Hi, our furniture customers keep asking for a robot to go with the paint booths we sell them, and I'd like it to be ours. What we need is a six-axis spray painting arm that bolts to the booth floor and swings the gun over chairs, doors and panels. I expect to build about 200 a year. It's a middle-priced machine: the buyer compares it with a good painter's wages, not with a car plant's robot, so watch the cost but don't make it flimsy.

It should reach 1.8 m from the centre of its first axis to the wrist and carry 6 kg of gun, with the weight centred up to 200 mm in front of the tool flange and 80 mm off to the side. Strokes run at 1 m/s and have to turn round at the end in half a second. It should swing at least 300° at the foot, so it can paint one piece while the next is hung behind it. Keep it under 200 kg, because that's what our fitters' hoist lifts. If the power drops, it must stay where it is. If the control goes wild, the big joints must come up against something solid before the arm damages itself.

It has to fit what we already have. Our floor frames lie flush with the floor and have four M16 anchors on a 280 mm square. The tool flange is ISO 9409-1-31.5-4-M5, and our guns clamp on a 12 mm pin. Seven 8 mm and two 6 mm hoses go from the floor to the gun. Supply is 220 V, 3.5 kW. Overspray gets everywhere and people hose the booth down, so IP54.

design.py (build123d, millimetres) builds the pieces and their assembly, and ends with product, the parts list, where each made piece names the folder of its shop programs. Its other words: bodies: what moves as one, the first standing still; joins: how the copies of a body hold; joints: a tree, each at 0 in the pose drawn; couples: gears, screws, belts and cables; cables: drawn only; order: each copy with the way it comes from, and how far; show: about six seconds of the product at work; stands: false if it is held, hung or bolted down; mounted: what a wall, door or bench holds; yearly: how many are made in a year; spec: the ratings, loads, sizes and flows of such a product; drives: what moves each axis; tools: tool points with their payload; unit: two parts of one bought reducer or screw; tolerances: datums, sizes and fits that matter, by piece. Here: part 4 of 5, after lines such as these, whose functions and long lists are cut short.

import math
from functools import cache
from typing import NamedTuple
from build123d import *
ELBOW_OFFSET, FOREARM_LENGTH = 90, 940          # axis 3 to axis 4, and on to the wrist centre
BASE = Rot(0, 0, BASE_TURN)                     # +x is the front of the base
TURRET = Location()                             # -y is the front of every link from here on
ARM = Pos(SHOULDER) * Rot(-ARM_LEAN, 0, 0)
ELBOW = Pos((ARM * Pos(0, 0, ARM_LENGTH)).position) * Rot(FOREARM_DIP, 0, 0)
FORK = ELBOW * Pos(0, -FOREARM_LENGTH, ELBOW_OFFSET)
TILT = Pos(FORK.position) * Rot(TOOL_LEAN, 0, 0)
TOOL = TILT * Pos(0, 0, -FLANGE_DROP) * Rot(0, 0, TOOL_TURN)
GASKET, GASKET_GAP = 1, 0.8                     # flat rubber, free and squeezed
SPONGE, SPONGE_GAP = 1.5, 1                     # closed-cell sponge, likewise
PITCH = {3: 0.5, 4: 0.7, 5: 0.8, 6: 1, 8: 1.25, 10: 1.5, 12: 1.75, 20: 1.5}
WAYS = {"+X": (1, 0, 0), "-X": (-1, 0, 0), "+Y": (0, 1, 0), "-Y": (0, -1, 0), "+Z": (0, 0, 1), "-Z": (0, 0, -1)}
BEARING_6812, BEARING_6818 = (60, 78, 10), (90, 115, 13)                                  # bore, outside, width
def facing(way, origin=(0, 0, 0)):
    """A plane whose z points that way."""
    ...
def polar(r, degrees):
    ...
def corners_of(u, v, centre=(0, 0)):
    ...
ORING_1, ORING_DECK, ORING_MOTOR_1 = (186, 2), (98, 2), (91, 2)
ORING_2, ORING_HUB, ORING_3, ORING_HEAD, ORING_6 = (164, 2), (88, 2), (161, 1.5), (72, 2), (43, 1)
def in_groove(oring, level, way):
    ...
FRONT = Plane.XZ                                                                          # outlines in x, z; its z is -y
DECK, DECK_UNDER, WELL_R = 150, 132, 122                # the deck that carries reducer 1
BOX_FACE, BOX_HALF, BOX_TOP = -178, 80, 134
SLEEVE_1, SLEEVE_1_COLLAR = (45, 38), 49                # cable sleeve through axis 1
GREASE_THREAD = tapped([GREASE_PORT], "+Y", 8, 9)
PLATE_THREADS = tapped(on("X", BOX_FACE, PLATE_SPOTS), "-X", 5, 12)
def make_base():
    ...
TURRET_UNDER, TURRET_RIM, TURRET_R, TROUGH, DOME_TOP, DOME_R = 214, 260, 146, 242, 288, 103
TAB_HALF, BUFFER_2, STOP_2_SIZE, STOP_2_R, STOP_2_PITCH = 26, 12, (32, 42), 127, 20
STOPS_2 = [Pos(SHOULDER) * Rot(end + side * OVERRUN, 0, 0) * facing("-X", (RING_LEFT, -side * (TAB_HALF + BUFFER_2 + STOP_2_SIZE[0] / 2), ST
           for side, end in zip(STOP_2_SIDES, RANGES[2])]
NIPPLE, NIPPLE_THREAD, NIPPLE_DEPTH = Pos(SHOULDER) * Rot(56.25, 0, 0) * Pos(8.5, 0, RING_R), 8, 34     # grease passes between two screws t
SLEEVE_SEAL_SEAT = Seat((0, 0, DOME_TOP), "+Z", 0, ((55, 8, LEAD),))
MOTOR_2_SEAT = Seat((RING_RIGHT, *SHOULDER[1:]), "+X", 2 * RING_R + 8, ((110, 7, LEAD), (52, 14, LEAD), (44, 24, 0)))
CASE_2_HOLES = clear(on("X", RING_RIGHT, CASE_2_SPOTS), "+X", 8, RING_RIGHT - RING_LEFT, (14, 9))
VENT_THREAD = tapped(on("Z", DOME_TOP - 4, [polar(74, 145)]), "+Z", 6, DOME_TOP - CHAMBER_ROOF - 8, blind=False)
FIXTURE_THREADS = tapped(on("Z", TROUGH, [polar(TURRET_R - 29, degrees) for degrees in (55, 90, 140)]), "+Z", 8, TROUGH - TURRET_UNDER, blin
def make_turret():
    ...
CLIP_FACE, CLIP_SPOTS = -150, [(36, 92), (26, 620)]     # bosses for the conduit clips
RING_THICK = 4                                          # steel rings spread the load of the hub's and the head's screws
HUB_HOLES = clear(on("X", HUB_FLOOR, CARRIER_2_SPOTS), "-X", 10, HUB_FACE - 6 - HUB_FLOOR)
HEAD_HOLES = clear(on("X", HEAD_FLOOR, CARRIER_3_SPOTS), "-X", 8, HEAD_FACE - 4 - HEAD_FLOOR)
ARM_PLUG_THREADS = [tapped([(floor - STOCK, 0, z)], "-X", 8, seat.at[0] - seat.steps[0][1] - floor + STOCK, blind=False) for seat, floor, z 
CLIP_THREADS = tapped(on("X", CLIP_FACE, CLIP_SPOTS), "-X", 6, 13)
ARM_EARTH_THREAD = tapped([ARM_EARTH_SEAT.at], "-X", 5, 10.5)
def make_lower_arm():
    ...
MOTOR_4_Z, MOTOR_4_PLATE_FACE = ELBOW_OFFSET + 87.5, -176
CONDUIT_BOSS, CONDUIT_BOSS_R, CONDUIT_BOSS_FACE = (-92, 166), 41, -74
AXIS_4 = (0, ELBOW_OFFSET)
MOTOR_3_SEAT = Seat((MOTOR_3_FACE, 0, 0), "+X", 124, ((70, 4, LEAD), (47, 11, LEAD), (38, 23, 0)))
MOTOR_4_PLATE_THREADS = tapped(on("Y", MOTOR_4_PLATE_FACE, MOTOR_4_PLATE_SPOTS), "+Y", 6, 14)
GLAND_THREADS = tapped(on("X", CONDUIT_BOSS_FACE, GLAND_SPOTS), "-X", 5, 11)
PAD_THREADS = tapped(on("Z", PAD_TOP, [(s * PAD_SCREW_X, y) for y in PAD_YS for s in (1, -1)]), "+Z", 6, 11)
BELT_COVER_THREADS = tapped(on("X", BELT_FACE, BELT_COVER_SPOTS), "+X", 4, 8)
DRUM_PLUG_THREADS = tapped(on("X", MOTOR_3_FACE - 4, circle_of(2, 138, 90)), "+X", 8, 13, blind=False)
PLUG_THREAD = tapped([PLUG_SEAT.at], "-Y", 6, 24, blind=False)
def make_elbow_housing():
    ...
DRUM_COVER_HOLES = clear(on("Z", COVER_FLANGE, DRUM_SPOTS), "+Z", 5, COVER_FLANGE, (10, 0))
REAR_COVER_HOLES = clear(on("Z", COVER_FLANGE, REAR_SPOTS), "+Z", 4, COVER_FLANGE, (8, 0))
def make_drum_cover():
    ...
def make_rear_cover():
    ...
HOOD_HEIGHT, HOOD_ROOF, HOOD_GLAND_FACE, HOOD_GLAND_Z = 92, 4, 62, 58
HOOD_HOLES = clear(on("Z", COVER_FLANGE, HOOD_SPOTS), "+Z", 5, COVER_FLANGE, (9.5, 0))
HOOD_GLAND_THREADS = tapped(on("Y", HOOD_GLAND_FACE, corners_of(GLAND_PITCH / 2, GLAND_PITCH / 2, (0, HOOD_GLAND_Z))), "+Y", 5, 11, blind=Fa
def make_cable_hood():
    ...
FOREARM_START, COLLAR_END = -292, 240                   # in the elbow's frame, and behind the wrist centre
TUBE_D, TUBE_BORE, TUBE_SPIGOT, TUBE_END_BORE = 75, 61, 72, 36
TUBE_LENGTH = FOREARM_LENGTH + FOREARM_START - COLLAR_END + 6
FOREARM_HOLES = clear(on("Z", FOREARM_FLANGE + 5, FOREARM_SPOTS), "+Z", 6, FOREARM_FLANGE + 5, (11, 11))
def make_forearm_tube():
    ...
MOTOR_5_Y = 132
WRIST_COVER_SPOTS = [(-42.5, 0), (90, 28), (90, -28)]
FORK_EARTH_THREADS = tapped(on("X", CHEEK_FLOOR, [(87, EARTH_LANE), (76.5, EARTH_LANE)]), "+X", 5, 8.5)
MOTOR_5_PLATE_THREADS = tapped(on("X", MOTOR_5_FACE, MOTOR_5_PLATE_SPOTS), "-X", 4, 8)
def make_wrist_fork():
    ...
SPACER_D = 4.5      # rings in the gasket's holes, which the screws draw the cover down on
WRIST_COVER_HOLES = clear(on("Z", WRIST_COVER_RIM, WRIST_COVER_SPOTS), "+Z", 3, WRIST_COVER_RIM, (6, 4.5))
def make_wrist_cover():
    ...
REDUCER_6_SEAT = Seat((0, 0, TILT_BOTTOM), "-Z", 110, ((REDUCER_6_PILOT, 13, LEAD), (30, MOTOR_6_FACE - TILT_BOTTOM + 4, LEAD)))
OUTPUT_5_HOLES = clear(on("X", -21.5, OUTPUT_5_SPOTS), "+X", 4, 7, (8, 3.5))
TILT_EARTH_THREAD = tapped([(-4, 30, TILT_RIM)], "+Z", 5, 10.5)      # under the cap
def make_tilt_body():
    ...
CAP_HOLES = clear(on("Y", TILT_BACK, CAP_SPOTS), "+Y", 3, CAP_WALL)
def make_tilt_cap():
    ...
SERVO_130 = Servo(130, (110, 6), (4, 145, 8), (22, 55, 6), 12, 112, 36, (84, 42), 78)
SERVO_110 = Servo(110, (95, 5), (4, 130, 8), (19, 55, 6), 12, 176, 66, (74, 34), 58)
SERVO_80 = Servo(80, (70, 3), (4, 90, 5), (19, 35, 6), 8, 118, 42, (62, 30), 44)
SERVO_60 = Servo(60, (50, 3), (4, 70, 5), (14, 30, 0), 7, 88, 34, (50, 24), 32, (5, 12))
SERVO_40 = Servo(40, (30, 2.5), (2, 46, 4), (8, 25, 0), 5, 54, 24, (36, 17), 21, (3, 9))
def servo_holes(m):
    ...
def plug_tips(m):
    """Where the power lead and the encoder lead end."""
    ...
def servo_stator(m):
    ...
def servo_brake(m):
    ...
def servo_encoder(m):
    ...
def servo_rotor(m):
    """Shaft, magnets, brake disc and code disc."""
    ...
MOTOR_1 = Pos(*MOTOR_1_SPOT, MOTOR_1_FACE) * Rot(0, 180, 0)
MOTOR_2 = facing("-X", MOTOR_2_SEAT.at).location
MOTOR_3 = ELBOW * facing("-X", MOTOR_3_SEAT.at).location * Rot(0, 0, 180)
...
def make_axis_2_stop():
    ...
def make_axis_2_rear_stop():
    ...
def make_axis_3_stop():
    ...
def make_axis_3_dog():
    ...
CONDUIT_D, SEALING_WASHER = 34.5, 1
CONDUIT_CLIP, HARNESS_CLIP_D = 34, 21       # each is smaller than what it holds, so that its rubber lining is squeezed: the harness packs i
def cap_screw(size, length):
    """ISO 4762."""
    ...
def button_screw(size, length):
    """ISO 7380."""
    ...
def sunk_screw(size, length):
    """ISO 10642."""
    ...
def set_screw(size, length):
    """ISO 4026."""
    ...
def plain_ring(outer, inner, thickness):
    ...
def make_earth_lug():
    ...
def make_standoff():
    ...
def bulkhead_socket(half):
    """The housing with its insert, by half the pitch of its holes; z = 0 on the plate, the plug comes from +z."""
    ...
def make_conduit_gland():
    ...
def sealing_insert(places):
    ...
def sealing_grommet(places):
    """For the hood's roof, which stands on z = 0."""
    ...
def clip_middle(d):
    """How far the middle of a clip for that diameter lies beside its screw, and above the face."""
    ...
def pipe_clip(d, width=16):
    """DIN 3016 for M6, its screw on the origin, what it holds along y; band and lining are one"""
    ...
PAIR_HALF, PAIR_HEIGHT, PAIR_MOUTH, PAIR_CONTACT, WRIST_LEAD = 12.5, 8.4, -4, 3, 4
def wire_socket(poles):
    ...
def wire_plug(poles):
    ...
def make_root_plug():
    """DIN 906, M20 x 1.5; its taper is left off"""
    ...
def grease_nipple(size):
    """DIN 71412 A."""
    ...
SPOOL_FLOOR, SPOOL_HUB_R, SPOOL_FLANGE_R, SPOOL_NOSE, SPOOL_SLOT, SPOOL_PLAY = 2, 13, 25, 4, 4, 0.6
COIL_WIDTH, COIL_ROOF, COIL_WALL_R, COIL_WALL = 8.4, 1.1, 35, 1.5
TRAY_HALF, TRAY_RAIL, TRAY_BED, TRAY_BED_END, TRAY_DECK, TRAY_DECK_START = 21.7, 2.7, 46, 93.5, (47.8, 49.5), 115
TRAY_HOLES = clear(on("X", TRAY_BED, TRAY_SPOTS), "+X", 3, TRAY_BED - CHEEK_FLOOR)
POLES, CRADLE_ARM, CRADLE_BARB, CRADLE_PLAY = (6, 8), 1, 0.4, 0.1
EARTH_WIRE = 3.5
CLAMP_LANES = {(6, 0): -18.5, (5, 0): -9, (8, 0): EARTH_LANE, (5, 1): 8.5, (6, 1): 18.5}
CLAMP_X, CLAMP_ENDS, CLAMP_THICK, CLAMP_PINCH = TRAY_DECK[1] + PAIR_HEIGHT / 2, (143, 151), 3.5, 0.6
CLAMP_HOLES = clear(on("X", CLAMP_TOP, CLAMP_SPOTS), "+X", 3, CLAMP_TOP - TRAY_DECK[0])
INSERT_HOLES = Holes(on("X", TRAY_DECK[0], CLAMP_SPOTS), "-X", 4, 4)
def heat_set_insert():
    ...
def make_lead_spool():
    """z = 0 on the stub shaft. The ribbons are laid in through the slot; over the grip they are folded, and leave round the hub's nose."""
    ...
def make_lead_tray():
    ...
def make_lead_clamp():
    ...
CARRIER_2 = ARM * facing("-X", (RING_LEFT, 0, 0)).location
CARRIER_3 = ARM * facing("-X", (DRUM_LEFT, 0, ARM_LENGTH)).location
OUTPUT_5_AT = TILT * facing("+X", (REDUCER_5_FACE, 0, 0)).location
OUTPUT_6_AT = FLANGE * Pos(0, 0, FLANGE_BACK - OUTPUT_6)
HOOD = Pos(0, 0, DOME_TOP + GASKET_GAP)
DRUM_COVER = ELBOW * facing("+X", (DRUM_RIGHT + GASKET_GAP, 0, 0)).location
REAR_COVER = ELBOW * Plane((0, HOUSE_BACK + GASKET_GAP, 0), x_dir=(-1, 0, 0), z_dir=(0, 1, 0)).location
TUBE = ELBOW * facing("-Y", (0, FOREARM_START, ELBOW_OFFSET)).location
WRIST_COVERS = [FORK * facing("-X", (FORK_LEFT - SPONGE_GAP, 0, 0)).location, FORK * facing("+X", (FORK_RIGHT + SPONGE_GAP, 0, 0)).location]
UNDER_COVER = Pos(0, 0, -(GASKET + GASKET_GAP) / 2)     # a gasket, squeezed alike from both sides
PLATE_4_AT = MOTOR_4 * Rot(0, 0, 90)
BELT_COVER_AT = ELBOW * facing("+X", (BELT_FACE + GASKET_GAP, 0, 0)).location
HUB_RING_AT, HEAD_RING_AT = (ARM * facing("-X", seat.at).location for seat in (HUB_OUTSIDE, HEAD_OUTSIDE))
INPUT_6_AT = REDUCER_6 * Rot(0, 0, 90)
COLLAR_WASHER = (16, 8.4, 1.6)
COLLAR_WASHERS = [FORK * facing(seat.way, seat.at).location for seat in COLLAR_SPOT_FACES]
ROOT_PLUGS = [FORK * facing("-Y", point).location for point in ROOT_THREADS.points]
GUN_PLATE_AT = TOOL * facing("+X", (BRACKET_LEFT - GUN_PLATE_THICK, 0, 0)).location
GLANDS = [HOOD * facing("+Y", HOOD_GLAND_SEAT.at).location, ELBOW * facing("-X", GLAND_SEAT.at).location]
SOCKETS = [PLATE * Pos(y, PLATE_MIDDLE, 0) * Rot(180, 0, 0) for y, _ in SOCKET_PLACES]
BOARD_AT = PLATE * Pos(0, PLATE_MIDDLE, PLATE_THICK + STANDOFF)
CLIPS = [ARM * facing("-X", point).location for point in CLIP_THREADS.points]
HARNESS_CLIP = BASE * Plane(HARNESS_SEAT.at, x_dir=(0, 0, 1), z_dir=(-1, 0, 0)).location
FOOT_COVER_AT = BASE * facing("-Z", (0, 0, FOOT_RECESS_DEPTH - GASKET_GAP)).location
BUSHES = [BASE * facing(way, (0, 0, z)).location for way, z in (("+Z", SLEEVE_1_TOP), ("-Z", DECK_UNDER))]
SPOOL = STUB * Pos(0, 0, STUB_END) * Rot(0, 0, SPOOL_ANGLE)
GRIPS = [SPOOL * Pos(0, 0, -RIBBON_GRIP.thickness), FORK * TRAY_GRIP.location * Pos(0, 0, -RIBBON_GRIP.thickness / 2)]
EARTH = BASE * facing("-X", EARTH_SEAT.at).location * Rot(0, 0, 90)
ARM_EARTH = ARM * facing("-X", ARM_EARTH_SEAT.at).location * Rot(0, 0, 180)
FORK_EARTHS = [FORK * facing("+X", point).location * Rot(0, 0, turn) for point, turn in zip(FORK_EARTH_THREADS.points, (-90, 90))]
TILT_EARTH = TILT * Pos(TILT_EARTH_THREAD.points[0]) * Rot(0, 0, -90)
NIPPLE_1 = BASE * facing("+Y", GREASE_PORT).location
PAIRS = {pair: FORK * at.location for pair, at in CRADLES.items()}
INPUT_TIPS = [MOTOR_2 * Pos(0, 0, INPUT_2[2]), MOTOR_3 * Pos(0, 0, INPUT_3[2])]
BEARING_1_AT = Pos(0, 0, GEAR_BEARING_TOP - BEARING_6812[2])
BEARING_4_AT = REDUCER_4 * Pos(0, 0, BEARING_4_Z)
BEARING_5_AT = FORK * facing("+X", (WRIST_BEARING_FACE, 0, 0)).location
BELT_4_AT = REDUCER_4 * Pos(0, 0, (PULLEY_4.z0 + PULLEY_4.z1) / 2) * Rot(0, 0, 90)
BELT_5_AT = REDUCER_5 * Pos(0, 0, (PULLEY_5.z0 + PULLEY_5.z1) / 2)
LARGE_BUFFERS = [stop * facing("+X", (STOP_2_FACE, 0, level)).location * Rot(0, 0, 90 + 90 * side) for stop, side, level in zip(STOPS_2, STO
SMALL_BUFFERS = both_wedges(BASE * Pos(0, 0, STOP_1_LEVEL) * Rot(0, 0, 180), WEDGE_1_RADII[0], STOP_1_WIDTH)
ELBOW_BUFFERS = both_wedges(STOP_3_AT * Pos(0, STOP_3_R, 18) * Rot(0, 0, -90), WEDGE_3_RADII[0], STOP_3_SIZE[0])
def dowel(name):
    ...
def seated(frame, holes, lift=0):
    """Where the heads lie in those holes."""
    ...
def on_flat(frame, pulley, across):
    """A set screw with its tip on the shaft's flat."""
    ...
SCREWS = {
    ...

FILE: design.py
    "Connector plate screw": ("ISO4762", 5, 12, "base", seated(BASE, PLATE_THREADS, PLATE_THICK + GASKET_GAP)),
    "Socket screw": ("ISO4762", 4, 8, "base", [socket * Pos(*spot, 4) for socket, (_, half) in zip(SOCKETS, SOCKET_PLACES) for spot in corners_of(16, half)]),
    "Board screw": ("ISO4762", 3, 6, "base", [BOARD_AT * Pos(*spot, BOARD_THICK) for spot in BOARD_SPOTS]),
    "Reducer 1 screw": ("ISO4762", 8, 35, "turret", seated(TURRET, CASE_1_HOLES)),
    "Centre gear screw with thread lock": ("ISO4762", 5, 16, "centre gear", seated(GEAR, GEAR_HOLES)),
    "Pinion screw with thread lock": ("ISO4762", 6, 16, "rotor 1", [ROTOR_1 * Pos(0, 0, PINION_END + 2)]),
    "Motor 1 screw": ("ISO4762", 8, 25, "turret", seated(MOTOR_1, servo_holes(SERVO_110))),
    "Axis 1 dog screw": ("ISO4762", 10, 30, "turret", seated(DOG_AT, DOG.holes)),
    "Turret plug": ("ISO4026", 6, 10, "turret", seated(TURRET, VENT_THREAD)),
    "Trough plug": ("ISO4026", 8, 10, "turret", seated(TURRET, FIXTURE_THREADS)),
    "Hood screw": ("ISO4762", 5, 16, "turret", seated(HOOD, HOOD_HOLES)),
    "Hood gland screw": ("ISO4762", 5, 12, "turret", seated(HOOD, HOOD_GLAND_THREADS, 4)),
    "Reducer 2 screw": ("ISO4762", 8, 60, "turret", seated(TURRET, CASE_2_HOLES)),
    "Motor 2 screw": ("ISO4762", 8, 25, "turret", seated(MOTOR_2, servo_holes(SERVO_130))),
    "Input gear 2 screw with thread lock": ("ISO4762", 6, 55, "rotor 2", [INPUT_TIPS[0] * Pos(0, 0, SEALING_WASHER)]),
    "Axis 2 stop screw": ("ISO4762", 10, 50, "turret", seated(STOPS_2[0], REAR_STOP_2.holes) + seated(STOPS_2[1], STOP_2_BLOCK.holes)),
    "Rear buffer screw": ("ISO7380", 3, 16, "turret", seated(STOPS_2[0], BUFFER_2_THREADS[0], BUFFER_2)),
    "Front buffer screw": ("ISO7380", 3, 16, "turret", seated(STOPS_2[1], BUFFER_2_THREADS[1], BUFFER_2)),
    "Hub screw": ("ISO4762", 10, 40, "lower arm", seated(ARM, HUB_HOLES, RING_THICK)),
    "Head screw": ("ISO4762", 8, 35, "lower arm", seated(ARM, HEAD_HOLES, RING_THICK)),
    "Arm plug": ("ISO4026", 8, 10, "lower arm", [place for holes in ARM_PLUG_THREADS for place in seated(ARM, holes)]),
    "Arm earth screw": ("ISO4762", 5, 10, "lower arm", seated(ARM, ARM_EARTH_THREAD, 1)),
    "Clip screw": ("ISO4762", 6, 12, "lower arm", seated(ARM, CLIP_THREADS, 2)),
    "Axis 3 stop screw": ("ISO4762", 8, 35, "lower arm", seated(STOP_3_AT, STOP_3.holes)),
    "Reducer 3 screw": ("ISO4762", 8, 40, "elbow", seated(REDUCER_3, CASE_3_HOLES)),
    "Drum plug": ("ISO4026", 8, 10, "elbow", seated(ELBOW, DRUM_PLUG_THREADS)),
    "Motor 3 screw": ("ISO4762", 5, 20, "elbow", seated(MOTOR_3, servo_holes(SERVO_80))),
    "Input gear 3 screw with thread lock": ("ISO4762", 6, 65, "rotor 3", [INPUT_TIPS[1] * Pos(0, 0, SEALING_WASHER)]),
    "Drum cover screw": ("ISO4762", 5, 20, "elbow", seated(DRUM_COVER, DRUM_COVER_HOLES)),
    "Axis 3 dog screw": ("ISO4762", 8, 40, "elbow", [place for dog in BUMPERS_AT for place in seated(dog, BUMPER.holes)]),
    "Reducer 4 screw": ("ISO4762", 4, 30, "elbow", seated(REDUCER_4, CASE_4_HOLES)),
    "Pulley 4 set screw with thread lock": ("ISO4026", 4, PULLEY_4.screw[2], "input 4", on_flat(REDUCER_4, PULLEY_4, INPUT_4_D)),
    "Motor pulley 4 set screw with thread lock": ("ISO4026", 4, MOTOR_PULLEY_4.screw[2], "rotor 4", on_flat(MOTOR_4, MOTOR_PULLEY_4, SERVO_60.shaft[0] + 0.02)),
    "Motor 4 screw": ("ISO4762", 5, 12, "elbow", seated(MOTOR_4, servo_holes(SERVO_60))),
    "Motor plate 4 screw": ("ISO4762", 6, 16, "elbow", seated(ELBOW, MOTOR_4_PLATE_THREADS, MOTOR_PLATE_4)),
    "Rear cover screw": ("ISO4762", 4, 16, "elbow", seated(REAR_COVER, REAR_COVER_HOLES)),
    "Belt cover screw": ("ISO7380", 4, 10, "elbow", seated(ELBOW, BELT_COVER_THREADS, BELT_COVER.thickness + GASKET_GAP)),
    "Elbow gland screw": ("ISO4762", 5, 12, "elbow", seated(ELBOW, GLAND_THREADS, 4)),
    "Pad screw": ("ISO4762", 6, 8, "elbow", seated(ELBOW, PAD_THREADS)),
    "Elbow plug": ("ISO4026", 6, 10, "elbow", seated(ELBOW, PLUG_THREAD)),
    "Output flange screw": ("ISO4762", 4, 25, "forearm", seated(REDUCER_4, OUTPUT_HOLES)),
    "Sleeve 4 screw": ("ISO4762", 3, 10, "forearm", seated(REDUCER_4, SLEEVE_4_HOLES)),
    "Forearm screw": ("ISO4762", 6, 20, "forearm", seated(TUBE, FOREARM_HOLES)),
    "Collar screw": ("ISO4762", 8, 50, "forearm", [washer * Pos(0, 0, COLLAR_WASHER[2]) for washer in COLLAR_WASHERS]),
    "Fork earth screw": ("ISO4762", 5, 8, "forearm", seated(FORK, FORK_EARTH_THREADS, 1)),
    "Tray screw": ("ISO7380", 3, 12, "forearm", seated(FORK, TRAY_HOLES)),
    "Lead clamp screw": ("ISO7380", 3, 8, "forearm", seated(FORK, CLAMP_HOLES)),
    "Reducer 5 screw": ("ISO4762", 3, 20, "forearm", seated(REDUCER_5, CASE_5_HOLES)),
    "Pulley 5 set screw with thread lock": ("ISO4026", 3, PULLEY_5.screw[2], "input 5", on_flat(REDUCER_5, PULLEY_5, INPUT_5_D)),
    "Motor pulley 5 set screw with thread lock": ("ISO4026", 3, MOTOR_PULLEY_5.screw[2], "rotor 5", on_flat(MOTOR_5, MOTOR_PULLEY_5, SERVO_40.shaft[0] + 0.02)),
    "Motor 5 screw": ("ISO4762", 4, 10, "forearm", seated(MOTOR_5, servo_holes(SERVO_40))),
    "Motor plate 5 screw": ("ISO4762", 4, 10, "forearm", seated(FORK, MOTOR_5_PLATE_THREADS, MOTOR_PLATE_5)),
    "Left cover screw": ("ISO4762", 3, 12, "forearm", seated(WRIST_COVERS[0], WRIST_COVER_HOLES)),
    "Right cover screw": ("ISO4762", 3, 12, "forearm", seated(WRIST_COVERS[1], WRIST_COVER_HOLES)),
    "Tilt screw": ("ISO4762", 4, 10, "tilt body", seated(TILT, OUTPUT_5_HOLES)),
    "Stub screw": ("ISO4762", 3, 20, "tilt body", seated(STUB, STUB_HOLES)),
    "Spool screw": ("ISO10642", 3, 8, "tilt body", seated(STUB, SPOOL_THREADS, SPOOL_FLOOR)),
    "Tilt earth screw": ("ISO7380", 5, 10, "tilt body", seated(TILT, TILT_EARTH_THREAD, 1)),
    "Wave generator screw with thread lock": ("ISO4762", 3, 10, "rotor 6", [INPUT_6_AT * Pos(0, 0, INPUT_6_WEB[1])]),
    "Motor 6 screw": ("ISO4762", 4, 12, "tilt body", seated(MOTOR_6, servo_holes(SERVO_40))),
    "Reducer 6 screw": ("ISO4762", 4, 20, "tilt body", seated(REDUCER_6, CASE_6_HOLES)),
    "Cap screw": ("ISO7380", 3, 8, "tilt body", seated(TILT, CAP_HOLES)),
    "Tool flange screw": ("ISO4762", 3, 20, "flange", seated(FLANGE, FLANGE_HOLES)),
    "Bracket screw": ("ISO4762", 5, 12, "flange", seated(TOOL, TOP_FLANGE_HOLES)),
    "Post screw": ("ISO4762", 4, 16, "flange", seated(TOOL, TOP_POST_HOLES)),
    "Gun plate screw": ("ISO7380", 4, 12, "flange", seated(TOOL, GUN_PLATE_THREADS, GUN_PLATE_THICK)),
    "Gun pin screw": ("ISO4762", 6, 16, "flange", [GUN_PLATE_AT * Pos(0, GUN_Z, GUN_PLATE_THICK)]),
    "Front guard screw": ("ISO7380", 4, 8, "flange", seated(TOOL, GUARD_THREADS[0], GUARD_THICK)),
    "Back guard screw": ("ISO7380", 4, 8, "flange", seated(TOOL, GUARD_THREADS[1], GUARD_THICK)),
}


@cache
def screw_model(standard, size, length):
    return {"ISO4762": cap_screw, "ISO7380": button_screw, "ISO10642": sunk_screw, "ISO4026": set_screw}[standard](size, length)


def screws(name):
    return [place * screw_model(*SCREWS[name][:3]) for place in SCREWS[name][4]]


# ================================================================ cables, conduits and hoses
def leg(link, frame, *points):
    return [(link, (frame * Pos(tuple(p))).position) for p in points]


def headings(way):
    """The direction at each point of a way: the tangent of the arc through it and its two neighbours."""
    runs = [b - a for (_, a), (_, b) in zip(way, way[1:])]
    return [run.normalized() for run in (runs[0], *(a * b.length ** 2 + b * a.length ** 2 for a, b in zip(runs, runs[1:])), runs[-1])]


def lane(way, r, degrees):
    """One place in a bundle that follows the way."""
    out, side, (u, v) = [], Vector(1, 1, 1), polar(r, degrees)
    for (link, point), heading in zip(way, headings(way)):
        side = (side - heading * side.dot(heading)).normalized()
        out.append((link, point + side * u + heading.cross(side) * v))
    return out


def across(way, k, degrees=0):
    """The frame at a way's point k: z along it, x toward the lane at so many degrees."""
    return Plane(way[k][1], x_dir=lane(way, 1, degrees)[k][1] - way[k][1], z_dir=headings(way)[k]).location


def cable(d, finish, way):
    return {"d": d, "finish": finish, "through": [[link, [round(v, 2) for v in point], [round(v, 4) for v in heading]] for (link, point), heading in zip(way, headings(way))]}


def plug_in(link, frame, m, which):
    """The last, straight bit of a motor's power (0) or encoder (1) lead."""
    tip = Vector(plug_tips(m)[which])
    return leg(link, frame, tip + {80: (0, 0, 6), 40: (0, -3, 0)}.get(m.frame, (6, 0, 0)), tip)


def pair_end(pair, side):
    """A wrist lead's last bit in the socket (1) or its first in the plug (-1) of a pair."""
    return leg("forearm", PAIRS[pair], *((0, 0, z) for z in (side * (PAIR_HALF + 1), side * (PAIR_HALF - 4), PAIR_CONTACT)[::side]))


def lug_end(link, lug):
    return leg(link, lug, (0, 16, 5), (0, 10, 2))


def in_cheek(lead, *points):
    """A lead from axis 4: out through the window behind motor 5, under the clamp, and on through points in x and y."""
    z, r = CLAMP_LANES[lead], 13
    bend = [Vector(CLAMP_X - r, CLAMP_ENDS[1], spread * z) + polar(r, degrees) for degrees, spread in ((90, 0.85), (80, 0.87), (60, 0.92), (30, 0.98), (10, 1), (0, 1))]
    return leg("forearm", FORK, (13, 173, 0.6 * z), (28, 164.5, 0.75 * z), (37, 164, 0.82 * z), *bend, *((x, y, z) for x, y in ((CLAMP_X, CLAMP_ENDS[1] - 3), (CLAMP_X, CLAMP_ENDS[0]), *points)))


def clock_spring(k):
    """The inner (-1), middle (0) or outer (1) ribbon of axis 5, from the spool's grip to the tray's."""
    out, level = k * RIBBON, SPOOL_FLOOR + COIL_WIDTH / 2
    fold = [(x, -out, z) for x, z in ((-1, -9), (-1, -7), (-1, level - 6), (-1, level - 5), (0.5, level - 1.5), (4, level), (5, level))]
    nose = [Vector(NOSE_MIDDLE) + (*polar(SPOOL_NOSE + SPOOL_SLOT / 2 + out, degrees), level) for degrees in range(-90, 31, 30)]
    turns = [(*polar(r + out, COIL_START + COIL_STEP * j), level) for j, r in enumerate(COIL_RADII)]
    return leg("tilt body", SPOOL, *fold, *nose, *turns[:5]) + leg("forearm", SPOOL, *turns[5:]) + leg("forearm", GRIPS[1], *((0, -out, z) for z in (-1, 1, 8, 9)))


def from_socket(which, place):
    """A lead from the power (0) or encoder (1) socket to that place in the base's bundle, and on with it to the top of the sleeve."""
    way = lane(BASE_LOOP, *place)
    _, y, z = way[0][1] - BASE_LOOP[0][1]
    return leg("base", BASE, *((SOCKET_BACK + x, (2 * which - 1) * SOCKET_Y + 1.4 * y, PLATE_MIDDLE - 8 + 2 * z) for x in (0, 12))) + way


def places_in(trunk):
    return [(d, r, degrees) for d, _, its, r, degrees, _ in LEADS.values() if its is trunk]


SOCKET_BACK = BOX_FACE - GASKET_GAP - PLATE_THICK + 14
CLIP_REACH, CLIP_RISE = clip_middle(CONDUIT_CLIP)
LOWER_CLIP, UPPER_CLIP = (Vector(CLIP_FACE - CLIP_RISE, y - CLIP_REACH, z) for y, z in CLIP_SPOTS)
# One length of conduit runs from the hood's gland through the lower arm to the elbow's; both its ends are sealed
LOWER_LOOP = (leg("turret", GLANDS[0], (0, 0, 8), (0, 0, 30)) + leg("turret", TURRET, (-35, 175, 332), (-125, 200, 287), (-200, 125, 238), (-222, 5, 228), (-232, -108, 290), (-212, -156, 400))
              + leg("lower arm", ARM, (-178, 14, 25)))
CONDUIT = (LOWER_LOOP + leg("lower arm", ARM, *(LOWER_CLIP + (0, 0, z) for z in (-10, 0, 30)), (-152, 12, 260), (-148, 2, 450), *(UPPER_CLIP + (0, 0, z) for z in (-10, 0, 10)), (-190, 6, 699), (-231, -10, 747))
           + leg("elbow", ELBOW, (-260, -6, 102), (-232, -52, 158), (-186, -80, 172)) + leg("elbow", GLANDS[1], (0, 0, 30), (0, 0, 8)))
# In the base a short loop before the clip lets the connector plate come out for a new cell; a long one behind it spreads the twist of axis 1 over a metre
HARNESS_MIDDLE = Vector(-clip_middle(HARNESS_CLIP_D)[0], 0, clip_middle(HARNESS_CLIP_D)[1])
BASE_LOOP = (leg("base", BASE, (-75, -4, 36), (-30, 12, 24), (-12, 62, 26), (-48, 96, 50), (-92, 66, 76)) + leg("base", HARNESS_CLIP, *(HARNESS_MIDDLE + (0, y, 0) for y in (10, 0, -10)))
             + leg("base", BASE, (-76, -76, 66), (0, -108, 34), (76, -76, 22), (106, 0, 20), (76, 58, 24), (26, 52, 42), (4, 16, 74))
             + leg("base", TURRET, (0, 0, DECK_UNDER - 10), (0, 0, DECK_UNDER)) + leg("turret", TURRET, (0, 0, DOME_TOP), (0, 0, SLEEVE_1_TOP)))
TURRET_TRUNK = leg("turret", HOOD, (0, 0, HOOD_HEIGHT - HOOD_ROOF - 4), (0, 0, HOOD_HEIGHT + 4))
ARM_TRUNK = leg("turret", TURRET, (0, 19, 331)) + leg("turret", GLANDS[0], (0, 0, -4)) + CONDUIT + leg("elbow", ELBOW, (-72, *CONDUIT_BOSS), (-49, -92, 158), (-38, -95, 131))

WRIST_TRUNK = (leg("elbow", ELBOW, (-25, -112, 103), (0, -146, ELBOW_OFFSET), (0, -154, ELBOW_OFFSET)) + leg("elbow", REDUCER_4, (0, 0, INPUT_4_END - 8), (0, 0, INPUT_4_END + 5)) + leg("forearm", TUBE, (0, 0, 20), (0, 0, TUBE_LENGTH - 40))
               + leg("forearm", FORK, (0, COLLAR_END - 6, 0), (0, 205, 0)))
PAST_PAIRS = ((CLAMP_X, TRAY_DECK_START + 2), (CLAMP_X, TRAY_DECK_START))

INSERT_R, WRIST_R = 7.5, 3.6
# motor, lead: diameter, its place in the base's bundle, its trunk and its place in that, and its way on from there.
# The last two are earth wires: the lower arm's, which is tied along the outside of the conduit, and the fork's
LEADS = {
    (1, 0): (8, (6.9, 315), TURRET_TRUNK, 6.5, 0, leg("turret", TURRET, (0, 8, 421), (12, 11, 444)) + plug_in("turret", MOTOR_1, SERVO_110, 0)),
    (1, 1): (5, (8.4, 160), TURRET_TRUNK, 8, 120, leg("turret", TURRET, (-8, 6, 430), (4, 10, 515), (24, 12, 552)) + plug_in("turret", MOTOR_1, SERVO_110, 1)),
    (2, 0): (8, (6.9, 209), TURRET_TRUNK, 6.5, 200, leg("turret", TURRET, (8, -40, 433), (56, -53, 487), (94, -49, 494), (115, -60, 495)) + plug_in("turret", MOTOR_2, SERVO_130, 0)),
    (2, 1): (5, (8.4, 266), TURRET_TRUNK, 8, 280, leg("turret", TURRET, (20, -20, 422), (56, -52, 452), (130, -66, 470), (190, -80, 492)) + plug_in("turret", MOTOR_2, SERVO_130, 1)),
    (3, 0): (6.5, (3.8, 34), ARM_TRUNK, 0, 0, leg("elbow", ELBOW, (-41, -101, 96), (14, -114, 53), (30, -76, 32), (48, -54, 6)) + plug_in("elbow", MOTOR_3, SERVO_80, 0)),
    (3, 1): (4, (8.9, 44), ARM_TRUNK, INSERT_R, 90, leg("elbow", ELBOW, (-40, -93, 102), (8, -94, 66), (37, -67, 38), (84, -51, 15), (129, -46, 3)) + plug_in("elbow", MOTOR_3, SERVO_80, 1)),
    (4, 0): (5, (8.4, 74), ARM_TRUNK, INSERT_R, 135, leg("elbow", ELBOW, (-37, -90, 117), (-23, -95, 107), (-4, -103, 116)) + plug_in("elbow", MOTOR_4, SERVO_60, 0)),
    (4, 1): (4, (8.9, 104), ARM_TRUNK, INSERT_R, 180, leg("elbow", ELBOW, (-27, -86, 118), (-1, -59, 119), (0, -51, 120)) + plug_in("elbow", MOTOR_4, SERVO_60, 1)),
    (5, 0): (WRIST_LEAD, (8.9, 130), ARM_TRUNK, INSERT_R, 225, lane(WRIST_TRUNK, WRIST_R, 288) + in_cheek((5, 0)) + pair_end((5, 0), 1)[1:]),
    (5, 1): (WRIST_LEAD, (4.9, 106), ARM_TRUNK, INSERT_R, 270, lane(WRIST_TRUNK, WRIST_R, 0) + in_cheek((5, 1)) + pair_end((5, 1), 1)[1:]),
    (6, 0): (WRIST_LEAD, (8.9, 19), ARM_TRUNK, INSERT_R, 45, lane(WRIST_TRUNK, WRIST_R, 216) + in_cheek((6, 0), *PAST_PAIRS) + pair_end((6, 0), 1)),
    (6, 1): (WRIST_LEAD, (1.9, 262), ARM_TRUNK, INSERT_R, 315, lane(WRIST_TRUNK, WRIST_R, 72) + in_cheek((6, 1), *PAST_PAIRS) + pair_end((6, 1), 1)),
    (7, 0): (EARTH_WIRE, (2.7, 155), TURRET_TRUNK, 9, 65, leg("turret", TURRET, (-10, 30, 404), (-22, 72, 380), (-30, 124, 338)) + lane(LOWER_LOOP, (CONDUIT_D + EARTH_WIRE) / 2, 190)[2:]
             + leg("lower arm", ARM, (-143, 5, 66), (-128, 1, 72), (-109, 0, 63)) + lug_end("lower arm", ARM_EARTH)),
    (8, 0): (EARTH_WIRE, (9, 354), ARM_TRUNK, INSERT_R, 0, lane(WRIST_TRUNK, WRIST_R, 144) + in_cheek((8, 0), (CLAMP_X, 124), (52.5, 115)) + lug_end("forearm", FORK_EARTHS[0])),
}
# The wrist motors' own leads are ribbons of six cores, drawn by their thickness. Those of motor 6 cross axis 5 with a sleeved earth braid between them.
# As drawn the coil is nearly unwound; at the other end of the range it lies two turns deep, still loose, round the hub
COIL_START, COIL_STEP, COIL_RADII = 55, 45, (15, 16, 19, 23, 26, 27.5, 28.5, 29, 30, 31, 32, 32.5, 32.5)
NOSE_MIDDLE = polar(SPOOL_HUB_R - SPOOL_NOSE, math.degrees(math.asin((SPOOL_NOSE + SPOOL_SLOT / 2) / (SPOOL_HUB_R - SPOOL_NOSE))))
TAILS = [
    pair_end((5, 0), -1) + leg("forearm", FORK, (52, 110, -9), (44, 107, -9), (20, 107, -14), (-2, 108.5, -17)) + plug_in("forearm", MOTOR_5, SERVO_40, 0),
    pair_end((5, 1), -1) + leg("forearm", FORK, (52, 110, 8.5), (44, 106, 7), (20, 103, -7), (2, 107, -14.5)) + plug_in("forearm", MOTOR_5, SERVO_40, 1),
    plug_in("tilt body", MOTOR_6, SERVO_40, 0)[::-1] + leg("tilt body", TILT, (17, -21, -2.3), (27, -7, -2.3)) + clock_spring(1)
    + leg("forearm", FORK, (52.5, 60, 4), (52.5, 63, -0.5), (51.5, 62, -10)) + pair_end((6, 0), -1)[::-1],
    plug_in("tilt body", MOTOR_6, SERVO_40, 1)[::-1] + leg("tilt body", TILT, (17, -21, 2.3), (27, -9, 1)) + clock_spring(-1) + pair_end((6, 1), -1)[::-1],
]
BRAID = (leg("tilt body", TILT_EARTH, (0, 10, 1.5), (0, 13, 1.8)) + leg("tilt body", TILT, (15, 24, 52), (16, 17.5, 44.5), (17.5, 17, 24.5), (21, 15, 10.5), (28, 4.5, 5.5)) + clock_spring(0)
         + leg("forearm", FORK, (51, 60, 6), (47, 63.5, 2)) + leg("forearm", FORK_EARTHS[1], (0, 10, 1.5)))
INSERTS = [across(ARM_TRUNK, ARM_TRUNK.index(CONDUIT[0])) * Pos(0, 0, -6), across(ARM_TRUNK, ARM_TRUNK.index(CONDUIT[-1])) * Pos(0, 0, 6)]
GROMMET = across(TURRET_TRUNK, 0) * Pos(0, 0, 4)
BASE_EARTH = leg("base", BASE, (SOCKET_BACK, -SOCKET_Y, 104), (-145, -SOCKET_Y, 104), (-115, -56, 101), (-67, -117, 98), (-30, -75, 115), (-79, -58, 120), (-92, -53, 114)) + lug_end("base", EARTH)
BATTERY_LEAD = leg("base", BOARD_AT, (0, 36, BOARD_THICK), (0, 36, 18), (19, 33, 32), (SOCKET_Y, 28, 18)) + leg("base", PLATE, (SOCKET_Y, PLATE_MIDDLE + 26, 14))

# Paint, return, atomising, fan and trigger hoses: from the coil on the floor through the lower arm and over the elbow. Their ends wait for the gun
COIL_MIDDLE, COIL_R, BUNDLE_R, ON_FOREARM = (-435, 420), 165, 11, (-48, -440, 138)
BESIDE_CLIPS = [(-180, -23, 118), (-199, 13, 596)]      # here heavy ties bind them to the clipped conduit, so that nothing slides in the duct
HOSE_TRUNK = (leg("base", Pos(COIL_MIDDLE), *((*polar(COIL_R + 3 * k, 20 - 50 * k), 50 - 4 * k) for k in range(9)))
              + leg("base", TURRET, (-350, 160, 18), (-392, 30, 22), (-382, -80, 100), (-338, -142, 275))
              + leg("lower arm", ARM, (-272, 48, -48), (-228, -22, 22), BESIDE_CLIPS[0], (-181, -17, 220), (-192, -2, 470), BESIDE_CLIPS[1], (-212, 25, 665), (-232, 48, 745))
              + leg("elbow", ELBOW, (-270, 92, 70), (-268, 52, 158), (-212, -33, 208), (-151, -134, 200), (-104, -227, 176), (-62, -318, 161), ON_FOREARM, (-59, -494, 62), (-85, -528, -38),
                    (-141, -558, -142), (-216, -577, -225)))
LONG_END, SHORT_END = leg("elbow", ELBOW, (-290, -606, -318), (-308, -617, -436), (-269, -622, -595), (-213, -615, -679)), leg("elbow", ELBOW, (-262, -570, -305), (-305, -560, -385))
TIE_R = BUNDLE_R + 5


def wound(k, along, turn, points, pitch, tail=0):
    """A tie or tape round the hoses, so far along from their point k, eight points a turn."""
    turns = [(*polar(TIE_R, 45 * j), along + j * pitch / 8) for j in range(points)]
    return leg("elbow", across(HOSE_TRUNK, k, turn), *turns, *[(*polar(BUNDLE_R + tail, 115), along + 3)] * bool(tail))


def bound_to(link, frame, hoses, other, r, tail=0):
    """A tie round the hoses and something of radius r beside them; both run along the frame's z."""
    turn = math.degrees(math.atan2(other[1] - hoses[1], other[0] - hoses[0]))
    loop = [Vector(*middle[:2], hoses[2]) + polar(radius, turn + start + 30 * j) for middle, radius, start in ((other, r + 1, -90), (hoses, TIE_R, 90)) for j in range(7)]
    lap = [point + (0, 0, 2) for point in loop[:6]]
    return leg(link, frame, *loop[4:], *lap, *[lap[-1] + polar(tail, turn + 135)] * bool(tail))


TIES = [*(wound(k, along, turn, 10, 2, tail) for k, along, turn, tail in ((20, 0, 280, 70), (21, 0, 240, 60), (24, 35, 0, 12), (29, -17, 340, 150))),
        *(bound_to("lower arm", ARM, hoses, tuple(clip), CONDUIT_D / 2) for hoses, clip in zip(BESIDE_CLIPS, (LOWER_CLIP, UPPER_CLIP))),
        bound_to("elbow", ELBOW * FRONT.location, tuple(FRONT.to_local_coords(Vector(ON_FOREARM))), AXIS_4, TUBE_D / 2, 150)]
TAPES = [wound(k, -7, 0, 64, 1.8) for k in (25, 30)]
BLUE, RED, MILKY, GREEN = "#1c3fae plastic", "#e03c24 plastic", "#cfd3cf plastic", "#9cb83a plastic"
HOSES = [(8, MILKY), (8, BLUE), (8, BLUE), (8, MILKY), (8, MILKY), (8, RED), (6, "black plastic"), (8, RED), (6, BLUE)]

# Supply, all from the controller's cabinet, through the two sockets on the base:
#   320 V DC link from 220 V, 3.5 kVA, behind a 20 A breaker and the main contactor: six servo drivers. Rated / peak current and power lead:
#     motor 1  6 / 18 A  4G1.5 + 2 x 0.5      motor 2  7.5 / 22 A  4G1.5 + 2 x 0.5      motor 3  4 / 12 A  4G0.75 + 2 x 0.34
#     motor 4  2.6 / 8 A  4G0.5 + 2 x 0.25    motors 5 and 6  1 / 3 A  4G0.25 + 2 x 0.14 each
#     on the power socket each phase of motors 1 and 2 has three contacts, of motor 3 two: 33, and with the brakes 45 of its 72
#   24 V, 5 A, fused: the six spring-applied brakes (1, 1, 0.5, 0.4, 0.3 and 0.3 A), each from its driver's brake relay by the pair in its power lead
#   5 V, 0.2 A from each driver: its absolute encoder, by a screened lead of three pairs (5 V, RS-485, battery). Each encoder reads its motor's PTC and reports it on the RS-485
#     at each wrist motor, phases, earth and brake pass a pair of 6 poles, and the encoder's six cores and its screen a pair of 8 poles of their own
#   3.6 V, 0.3 mA from the cell on the battery board: the turn counters of all six encoders, bridged at the encoder socket
#   The stop buttons on pendant and cabinet and the booth's door switch open a two-channel safety relay, which drops the contactor and the brake supply
#   Earth wires of 2.5 mm2 run from the power socket's earth to the base, the lower arm and the fork; a flat braid of 1.5 mm2 goes on to the tilt body.
#   Turret and elbow are earthed by the cores of their two motors each; the gun and its bracket by the gun's own earth lead, which comes with the hoses
CABLES = [
    *(cable(d, GREEN if axis == 8 else "black rubber", from_socket(which, place) + lane(trunk, r, degrees) + end)
      for (axis, which), (d, place, trunk, r, degrees, end) in LEADS.items()),
    *(cable(RIBBON, "grey plastic", tail) for tail in TAILS),
    cable(RIBBON, GREEN, BRAID), cable(EARTH_WIRE, GREEN, BASE_EARTH), cable(1.5, RED, lane(BATTERY_LEAD, 1.2, 0)), cable(1.5, "black plastic", lane(BATTERY_LEAD, 1.2, 180)),
    cable(CONDUIT_D, "black plastic", CONDUIT),
    *(cable(d, finish, lane(HOSE_TRUNK + (LONG_END if finish == BLUE else SHORT_END), BUNDLE_R * bool(k), 45 * k)) for k, (d, finish) in enumerate(HOSES)),
    *(cable(2, "black plastic", tie) for tie in TIES + TAPES),
]


if __name__ == "__main__":
    small_motor = [part(SERVO_40) for part in (servo_stator, servo_rotor, servo_brake, servo_encoder)]
    wrist_cover, wrist_gasket, small_buffer = make_wrist_cover(), make_wrist_gasket(), make_small_buffer()
    large_buffer, elbow_dog, elbow_buffer = make_large_buffer(), make_axis_3_dog(), make_elbow_buffer()
    thin_inner, thin_outer = bearing_inner(*BEARING_6812), bearing_outer(*BEARING_6812)
    sleeve_bush, ribbon_grip = make_sleeve_bush(), make_ribbon_grip()
    assembly = Compound(children=[
        BASE * make_base(),  # Base-1
        BASE * make_axis_1_sleeve(),  # Axis 1 sleeve-1
        *[place * sleeve_bush for place in BUSHES],  # Sleeve bush
        FOOT_COVER_AT * make_foot_cover(),  # Foot cover-1
        FOOT_COVER_AT * UNDER_COVER * make_foot_gasket(),  # Foot gasket-1
        BASE * make_reducer_1_carrier(),  # Reducer 1 carrier-1
        STOP_1_AT * make_axis_1_stop(),  # Axis 1 stop-1
        *[place * small_buffer for place in SMALL_BUFFERS],  # Small buffer
        PLATE * make_connector_plate(),  # Connector plate-1
        PLATE * Pos(0, 0, PLATE_THICK + GASKET_GAP) * UNDER_COVER * make_plate_gasket(),  # Plate gasket-1
        SOCKETS[0] * bulkhead_socket(SOCKET_PLACES[0][1]),  # Power socket-1
        SOCKETS[1] * bulkhead_socket(SOCKET_PLACES[1][1]),  # Encoder socket-1
        *[PLATE * Pos(*spot, PLATE_THICK) * make_standoff() for spot in STANDOFF_SPOTS],  # Standoff
        BOARD_AT * make_battery_board(),  # Battery board-1
        *[place * make_earth_lug() for place in (EARTH, ARM_EARTH, *FORK_EARTHS, TILT_EARTH)],  # Earth lug
        HARNESS_CLIP * pipe_clip(HARNESS_CLIP_D),  # Harness clip-1
        TURRET * make_turret(),  # Turret-1
        TURRET * make_reducer_1_case(),  # Reducer 1 case-1
        in_groove(ORING_1, TURRET_UNDER, 1) * o_ring(*ORING_1),  # Reducer 1 O-ring-1
        in_groove(ORING_DECK, DECK, 1) * o_ring(*ORING_DECK),  # Deck O-ring-1
        MOTOR_1 * in_groove(ORING_MOTOR_1, SERVO_110.pilot[1], -1) * o_ring(*ORING_MOTOR_1),  # Motor 1 O-ring-1
        GEAR * Pos(0, 0, -SUN_1_TOP) * make_reducer_1_sun(),  # Reducer 1 sun gear-1
        GEAR * make_centre_gear(),  # Centre gear-1
        *[place * thin_inner for place in (BEARING_1_AT, BEARING_5_AT)],  # Thin bearing inner
        *[place * thin_outer for place in (BEARING_1_AT, BEARING_5_AT)],  # Thin bearing outer
        Pos(0, 0, DOME_TOP - 1) * Rot(180, 0, 0) * lip_seal(SLEEVE_1[0], SLEEVE_SEAL_SEAT.steps[0][0], 7),  # Sleeve seal-1
        MOTOR_1 * servo_stator(SERVO_110),  # Motor 1 stator-1
        ROTOR_1 * servo_rotor(SERVO_110),  # Motor 1 rotor-1
        MOTOR_1 * servo_brake(SERVO_110),  # Motor 1 brake-1
        MOTOR_1 * servo_encoder(SERVO_110),  # Motor 1 encoder-1
        ROTOR_1 * make_pinion(),  # Pinion-1
        ROTOR_1 * Pos(0, 0, PINION_END) * plain_ring(26, 6.4, 2),  # End washer-1
        DOG_AT * make_axis_1_dog(),  # Axis 1 dog-1
        HOOD * make_cable_hood(),  # Cable hood-1
        HOOD * UNDER_COVER * make_hood_gasket(),  # Hood gasket-1
        GROMMET * sealing_grommet(places_in(TURRET_TRUNK)),  # Grommet-1
        *[place * make_conduit_gland() for place in GLANDS],  # Conduit gland
        INSERTS[0] * sealing_insert(places_in(ARM_TRUNK)),  # Hood insert-1
        INSERTS[1] * sealing_insert(places_in(ARM_TRUNK)),  # Elbow insert-1
        *[PAIRS[axis, 0] * wire_socket(POLES[0]) for axis in (5, 6)],  # Wrist power socket
        *[PAIRS[axis, 0] * wire_plug(POLES[0]) for axis in (5, 6)],  # Wrist power plug
        *[PAIRS[axis, 1] * wire_socket(POLES[1]) for axis in (5, 6)],  # Wrist encoder socket
        *[PAIRS[axis, 1] * wire_plug(POLES[1]) for axis in (5, 6)],  # Wrist encoder plug
        NIPPLE * grease_nipple(6),  # Grease nipple-1
        NIPPLE_1 * grease_nipple(GREASE_THREAD.d),  # Base nipple-1
        *[place * plain_ring(10, 6.2, SEALING_WASHER) for place in INPUT_TIPS],  # Sealing washer
        REDUCER_2 * make_reducer_2_case(),  # Reducer 2 case-1
        CARRIER_2 * make_reducer_2_carrier(),  # Reducer 2 carrier-1
        MOTOR_2 * input_gear(SERVO_130, *INPUT_2),  # Reducer 2 input gear-1
        REDUCER_2 * in_groove(ORING_2, 0, -1) * o_ring(*ORING_2),  # Reducer 2 O-ring-1
        CARRIER_2 * in_groove(ORING_HUB, OUTPUT_2, 1) * o_ring(*ORING_HUB),  # Hub O-ring-1
        MOTOR_2 * Pos(0, 0, MOTOR_2_SEAT.steps[0][1]) * lip_seal(INPUT_2[0], 52, 7),  # Input seal 2-1
        MOTOR_2 * servo_stator(SERVO_130),  # Motor 2 stator-1
        MOTOR_2 * servo_rotor(SERVO_130),  # Motor 2 rotor-1
        MOTOR_2 * servo_brake(SERVO_130),  # Motor 2 brake-1
        MOTOR_2 * servo_encoder(SERVO_130),  # Motor 2 encoder-1
        STOPS_2[0] * make_axis_2_rear_stop(),  # Axis 2 rear stop-1
        STOPS_2[1] * make_axis_2_stop(),  # Axis 2 stop-1
        *[place * large_buffer for place in LARGE_BUFFERS],  # Large buffer
        ARM * make_lower_arm(),  # Lower arm-1
        HUB_RING_AT * make_hub_ring(),  # Hub ring-1
        HEAD_RING_AT * make_head_ring(),  # Head ring-1
        *[place * pipe_clip(CONDUIT_CLIP) for place in CLIPS],  # Conduit clip
        STOP_3_AT * make_axis_3_stop(),  # Axis 3 stop-1
        *[place * elbow_buffer for place in ELBOW_BUFFERS],  # Elbow buffer
        ELBOW * make_elbow_housing(),  # Elbow housing-1
        REDUCER_3 * make_reducer_3_case(),  # Reducer 3 case-1
        CARRIER_3 * make_reducer_3_carrier(),  # Reducer 3 carrier-1
        MOTOR_3 * input_gear(SERVO_80, *INPUT_3),  # Reducer 3 input gear-1
        REDUCER_3 * in_groove(ORING_3, 0, -1) * o_ring(*ORING_3),  # Reducer 3 O-ring-1
        CARRIER_3 * in_groove(ORING_HEAD, OUTPUT_3, 1) * o_ring(*ORING_HEAD),  # Head O-ring-1
        MOTOR_3 * Pos(0, 0, MOTOR_3_SEAT.steps[0][1]) * lip_seal(INPUT_3[0], 47, 7),  # Input seal 3-1
        MOTOR_3 * servo_stator(SERVO_80),  # Motor 3 stator-1
        MOTOR_3 * servo_rotor(SERVO_80),  # Motor 3 rotor-1
        MOTOR_3 * servo_brake(SERVO_80),  # Motor 3 brake-1
        MOTOR_3 * servo_encoder(SERVO_80),  # Motor 3 encoder-1
        DRUM_COVER * make_drum_cover(),  # Drum cover-1
        DRUM_COVER * UNDER_COVER * make_drum_gasket(),  # Drum gasket-1
        *[place * elbow_dog for place in BUMPERS_AT],  # Axis 3 dog
        REDUCER_4 * make_reducer_4_case(),  # Reducer 4 case-1
        REDUCER_4 * make_reducer_4_output(),  # Reducer 4 output-1
        REDUCER_4 * make_reducer_4_input(),  # Reducer 4 wave generator-1
        REDUCER_4 * make_axis_4_pulley(),  # Axis 4 pulley-1
        MOTOR_4 * servo_stator(SERVO_60),  # Motor 4 stator-1
        MOTOR_4 * servo_rotor(SERVO_60),  # Motor 4 rotor-1
        MOTOR_4 * servo_brake(SERVO_60),  # Motor 4 brake-1
        MOTOR_4 * servo_encoder(SERVO_60),  # Motor 4 encoder-1
        PLATE_4_AT * make_motor_4_plate(),  # Motor 4 plate-1
        MOTOR_4 * motor_pulley(MOTOR_PULLEY_4, 30),  # Motor 4 pulley-1
        BELT_4_AT * belt(PULLEY_4, MOTOR_PULLEY_4, MOTOR_4_Z - ELBOW_OFFSET, 9),  # Axis 4 belt-1
        REAR_COVER * make_rear_cover(),  # Rear cover-1
        REAR_COVER * UNDER_COVER * make_rear_gasket(),  # Rear gasket-1
        BELT_COVER_AT * make_belt_cover(),  # Belt cover-1
        BELT_COVER_AT * UNDER_COVER * make_belt_gasket(),  # Belt gasket-1
        BEARING_4_AT * bearing_inner(*BEARING_6818),  # Forearm bearing inner-1
        BEARING_4_AT * bearing_outer(*BEARING_6818),  # Forearm bearing outer-1
        REDUCER_4 * make_output_flange(),  # Output flange-1
        REDUCER_4 * make_axis_4_sleeve(),  # Axis 4 sleeve-1
        TUBE * make_forearm_tube(),  # Forearm tube-1
        FORK * make_wrist_fork(),  # Wrist fork-1
        *[place * plain_ring(*COLLAR_WASHER) for place in COLLAR_WASHERS],  # Collar washer
        *[place * make_root_plug() for place in ROOT_PLUGS],  # Root plug
        FORK * make_lead_tray(),  # Lead tray-1
        FORK * make_lead_clamp(),  # Lead clamp-1
        *[place * heat_set_insert() for place in seated(FORK, INSERT_HOLES)],  # Tray insert
        SPOOL * make_lead_spool(),  # Lead spool-1
        *[place * ribbon_grip for place in GRIPS],  # Ribbon grip
        *[place * wrist_cover for place in WRIST_COVERS],  # Wrist cover
        *[place * Pos(0, 0, -(SPONGE + SPONGE_GAP) / 2) * wrist_gasket for place in WRIST_COVERS],  # Wrist gasket
        *[place * Pos(*spot, -SPONGE_GAP) * plain_ring(SPACER_D, 3.2, SPONGE_GAP) for place in WRIST_COVERS for spot in WRIST_COVER_SPOTS],  # Cover spacer
        REDUCER_5 * make_reducer_5_case(),  # Reducer 5 case-1
        OUTPUT_5_AT * make_reducer_5_output(),  # Reducer 5 output-1
        REDUCER_5 * make_reducer_5_input(),  # Reducer 5 wave generator-1
        REDUCER_5 * make_axis_5_pulley(),  # Axis 5 pulley-1
        *[place * small_motor[0] for place in (MOTOR_5, MOTOR_6)],  # Wrist motor stator
        *[place * small_motor[1] for place in (MOTOR_5, MOTOR_6)],  # Wrist motor rotor
        *[place * small_motor[2] for place in (MOTOR_5, MOTOR_6)],  # Wrist motor brake
        *[place * small_motor[3] for place in (MOTOR_5, MOTOR_6)],  # Wrist motor encoder
        MOTOR_5 * make_motor_5_plate(),  # Motor 5 plate-1
        MOTOR_5 * motor_pulley(MOTOR_PULLEY_5, 16),  # Motor 5 pulley-1
        BELT_5_AT * belt(PULLEY_5, MOTOR_PULLEY_5, MOTOR_5_Y, 6),  # Axis 5 belt-1
        TILT * make_tilt_body(),  # Tilt body-1
        TILT * make_tilt_cap(),  # Tilt cap-1
        STUB * make_stub_shaft(),  # Stub shaft-1
        REDUCER_6 * make_reducer_6_case(),  # Reducer 6 case-1
        OUTPUT_6_AT * make_reducer_6_output(),  # Reducer 6 output-1

        INPUT_6_AT * make_reducer_6_input(),  # Reducer 6 wave generator-1
        REDUCER_6 * in_groove(ORING_6, 0, -1) * o_ring(*ORING_6),  # Reducer 6 O-ring-1
        REDUCER_6 * Pos(0, 0, -REDUCER_6_SEAT.steps[0][1] - 7) * lip_seal(INPUT_6_HUB, REDUCER_6_SEAT.steps[1][0], 7),  # Input seal 6-1
        FLANGE * make_tool_flange(),  # Tool flange-1
        TOOL * make_bracket_top(),  # Bracket top-1
        TOOL * make_bracket_post(),  # Bracket post-1
        TOOL * make_bracket_guard(),  # Bracket guard-1
        GUN_PLATE_AT * make_gun_plate(),  # Gun plate-1
        GUN_PLATE_AT * facing("-Z", (0, GUN_Z, 0)).location * make_gun_pin(),  # Gun pin-1
        dowel("Deck dowel"),  # Deck dowel-1
        dowel("Dog dowel"),  # Dog dowel-1
        dowel("Stop dowel"),  # Stop dowel-1
        dowel("Hub dowel"),  # Hub dowel-1
        dowel("Head dowel"),  # Head dowel-1
        dowel("Forearm dowel"),  # Forearm dowel-1
        dowel("Collar dowel"),  # Collar dowel-1
        dowel("Flange dowel"),  # Flange dowel-1
        *screws("Deck screw"),  # Deck screw
        *screws("Foot cover screw"),  # Foot cover screw
        *screws("Earth screw"),  # Earth screw
        *screws("Harness clip screw"),  # Harness clip screw
        *screws("Axis 1 stop screw"),  # Axis 1 stop screw
        *screws("Connector plate screw"),  # Connector plate screw
        *screws("Socket screw"),  # Socket screw
        *screws("Board screw"),  # Board screw
        *screws("Reducer 1 screw"),  # Reducer 1 screw
        *screws("Centre gear screw with thread lock"),  # Centre gear screw with thread lock
        *screws("Pinion screw with thread lock"),  # Pinion screw with thread lock
        *screws("Motor 1 screw"),  # Motor 1 screw
        *screws("Axis 1 dog screw"),  # Axis 1 dog screw
        *screws("Turret plug"),  # Turret plug
        *screws("Trough plug"),  # Trough plug
        *screws("Hood screw"),  # Hood screw
        *screws("Hood gland screw"),  # Hood gland screw
        *screws("Reducer 2 screw"),  # Reducer 2 screw
        *screws("Motor 2 screw"),  # Motor 2 screw
        *screws("Input gear 2 screw with thread lock"),  # Input gear 2 screw with thread lock
        *screws("Axis 2 stop screw"),  # Axis 2 stop screw
        *screws("Rear buffer screw"),  # Rear buffer screw
        *screws("Front buffer screw"),  # Front buffer screw
        *screws("Hub screw"),  # Hub screw
        *screws("Head screw"),  # Head screw
        *screws("Arm plug"),  # Arm plug
        *screws("Arm earth screw"),  # Arm earth screw
        *screws("Clip screw"),  # Clip screw
        *screws("Axis 3 stop screw"),  # Axis 3 stop screw
        *screws("Reducer 3 screw"),  # Reducer 3 screw
        *screws("Drum plug"),  # Drum plug
        *screws("Motor 3 screw"),  # Motor 3 screw
        *screws("Input gear 3 screw with thread lock"),  # Input gear 3 screw with thread lock
        *screws("Drum cover screw"),  # Drum cover screw
        *screws("Axis 3 dog screw"),  # Axis 3 dog screw
        *screws("Reducer 4 screw"),  # Reducer 4 screw
        *screws("Pulley 4 set screw with thread lock"),  # Pulley 4 set screw with thread lock
        *screws("Motor pulley 4 set screw with thread lock"),  # Motor pulley 4 set screw with thread lock
        *screws("Motor 4 screw"),  # Motor 4 screw
        *screws("Motor plate 4 screw"),  # Motor plate 4 screw
        *screws("Rear cover screw"),  # Rear cover screw
        *screws("Belt cover screw"),  # Belt cover screw
        *screws("Elbow gland screw"),  # Elbow gland screw
        *screws("Pad screw"),  # Pad screw
        *screws("Elbow plug"),  # Elbow plug
        *screws("Output flange screw"),  # Output flange screw
        *screws("Sleeve 4 screw"),  # Sleeve 4 screw
        *screws("Forearm screw"),  # Forearm screw
        *screws("Collar screw"),  # Collar screw
        *screws("Fork earth screw"),  # Fork earth screw
        *screws("Tray screw"),  # Tray screw
        *screws("Lead clamp screw"),  # Lead clamp screw
        *screws("Reducer 5 screw"),  # Reducer 5 screw
        *screws("Pulley 5 set screw with thread lock"),  # Pulley 5 set screw with thread lock
        *screws("Motor pulley 5 set screw with thread lock"),  # Motor pulley 5 set screw with thread lock
        *screws("Motor 5 screw"),  # Motor 5 screw
        *screws("Motor plate 5 screw"),  # Motor plate 5 screw
        *screws("Left cover screw"),  # Left cover screw
        *screws("Right cover screw"),  # Right cover screw
        *screws("Tilt screw"),  # Tilt screw
        *screws("Stub screw"),  # Stub screw
        *screws("Spool screw"),  # Spool screw
        *screws("Tilt earth screw"),  # Tilt earth screw
        *screws("Wave generator screw with thread lock"),  # Wave generator screw with thread lock
        *screws("Motor 6 screw"),  # Motor 6 screw
        *screws("Reducer 6 screw"),  # Reducer 6 screw
        *screws("Cap screw"),  # Cap screw
        *screws("Tool flange screw"),  # Tool flange screw
        *screws("Bracket screw"),  # Bracket screw
        *screws("Post screw"),  # Post screw
        *screws("Gun plate screw"),  # Gun plate screw
        *screws("Gun pin screw"),  # Gun pin screw
        *screws("Front guard screw"),  # Front guard screw
        *screws("Back guard screw"),  # Back guard screw
    ])


# ================================================================ the product
ORANGE, BLACK = "#d8481c paint", "black paint"
IRON, DUCTILE, CAST_ALU, BAR_ALU, STEEL = "cast iron", "ductile iron", "aluminium A356", "aluminium 6061-T6", "mild steel S235"
MADE = {
    "Base": (IRON, ORANGE), "Turret": (DUCTILE, ORANGE), "Lower arm": (CAST_ALU, ORANGE), "Elbow housing": (CAST_ALU, ORANGE), "Drum cover": (CAST_ALU, ORANGE),
    "Rear cover": (CAST_ALU, ORANGE), "Cable hood": (CAST_ALU, ORANGE), "Forearm tube": (CAST_ALU, ORANGE), "Wrist fork": (CAST_ALU, ORANGE), "Wrist cover": (CAST_ALU, ORANGE),
    "Tilt body": (CAST_ALU, ORANGE), "Tilt cap": (BAR_ALU, ORANGE), "Output flange": (BAR_ALU, ORANGE), "Tool flange": ("steel C45", ORANGE), "Stub shaft": ("steel C45", "blackened steel"),
    "Axis 1 sleeve": ("steel C45", "blackened steel"), "Axis 4 sleeve": ("acetal (POM)", "white plastic"),
    "Centre gear": ("case-hardening steel 16MnCr5", "steel"), "Pinion": ("case-hardening steel 16MnCr5", "steel"), "Axis 4 pulley": (BAR_ALU, "aluminium"), "Axis 5 pulley": (BAR_ALU, "aluminium"),
    "Connector plate": (STEEL, ORANGE), "Motor 4 plate": (STEEL, "zinc steel"), "Motor 5 plate": (STEEL, "zinc steel"), "Belt cover": (STEEL, ORANGE),
    "Axis 1 stop": ("steel C45", ORANGE), "Axis 1 dog": ("steel C45", "blackened steel"), "Axis 2 stop": ("steel C45", "blackened steel"), "Axis 3 stop": (STEEL, "blackened steel"), "Axis 3 dog": (STEEL, ORANGE),
    "Bracket top": (STEEL, "zinc steel"), "Bracket post": (STEEL, "zinc steel"), "Bracket guard": (STEEL, "zinc steel"), "Gun plate": (STEEL, "zinc steel"), "Gun pin": ("steel C45", "zinc steel"),
    **{name: ("rubber NBR", "black rubber") for name in ("Plate gasket", "Hood gasket", "Drum gasket", "Rear gasket", "Large buffer", "Small buffer")},
    "Wrist gasket": ("foam", "black rubber"), "Battery board": ("FR4", "green plastic"),
    "Hub ring": (STEEL, ORANGE), "Head ring": (STEEL, ORANGE), "Belt gasket": ("rubber NBR", "black rubber"), "Elbow buffer": ("rubber NBR", "black rubber"),
    "Axis 2 rear stop": ("steel C45", "blackened steel"), "Foot cover": (STEEL, "zinc steel"), "Foot gasket": ("rubber NBR", "black rubber"), "Sleeve bush": ("acetal (POM)", "white plastic"),
    **{name: ("PA12", "white plastic") for name in ("Lead tray", "Lead clamp", "Lead spool")}, "Ribbon grip": ("rubber NBR", "black rubber"),
}


def thread_list(*patterns):
    return [{"male": False, "d": h.d, "pitch": PITCH[h.d], "from": list(p), "to": list(Vector(p) - Vector(WAYS[h.way]) * h.depth)} for h in patterns for p in h.points]


def bought(name, grams, finish="steel", material="steel", threads=()):
    return {"bought": name, "grams": grams, "finish": finish, "material": material, **({"threads": list(threads)} if threads else {})}
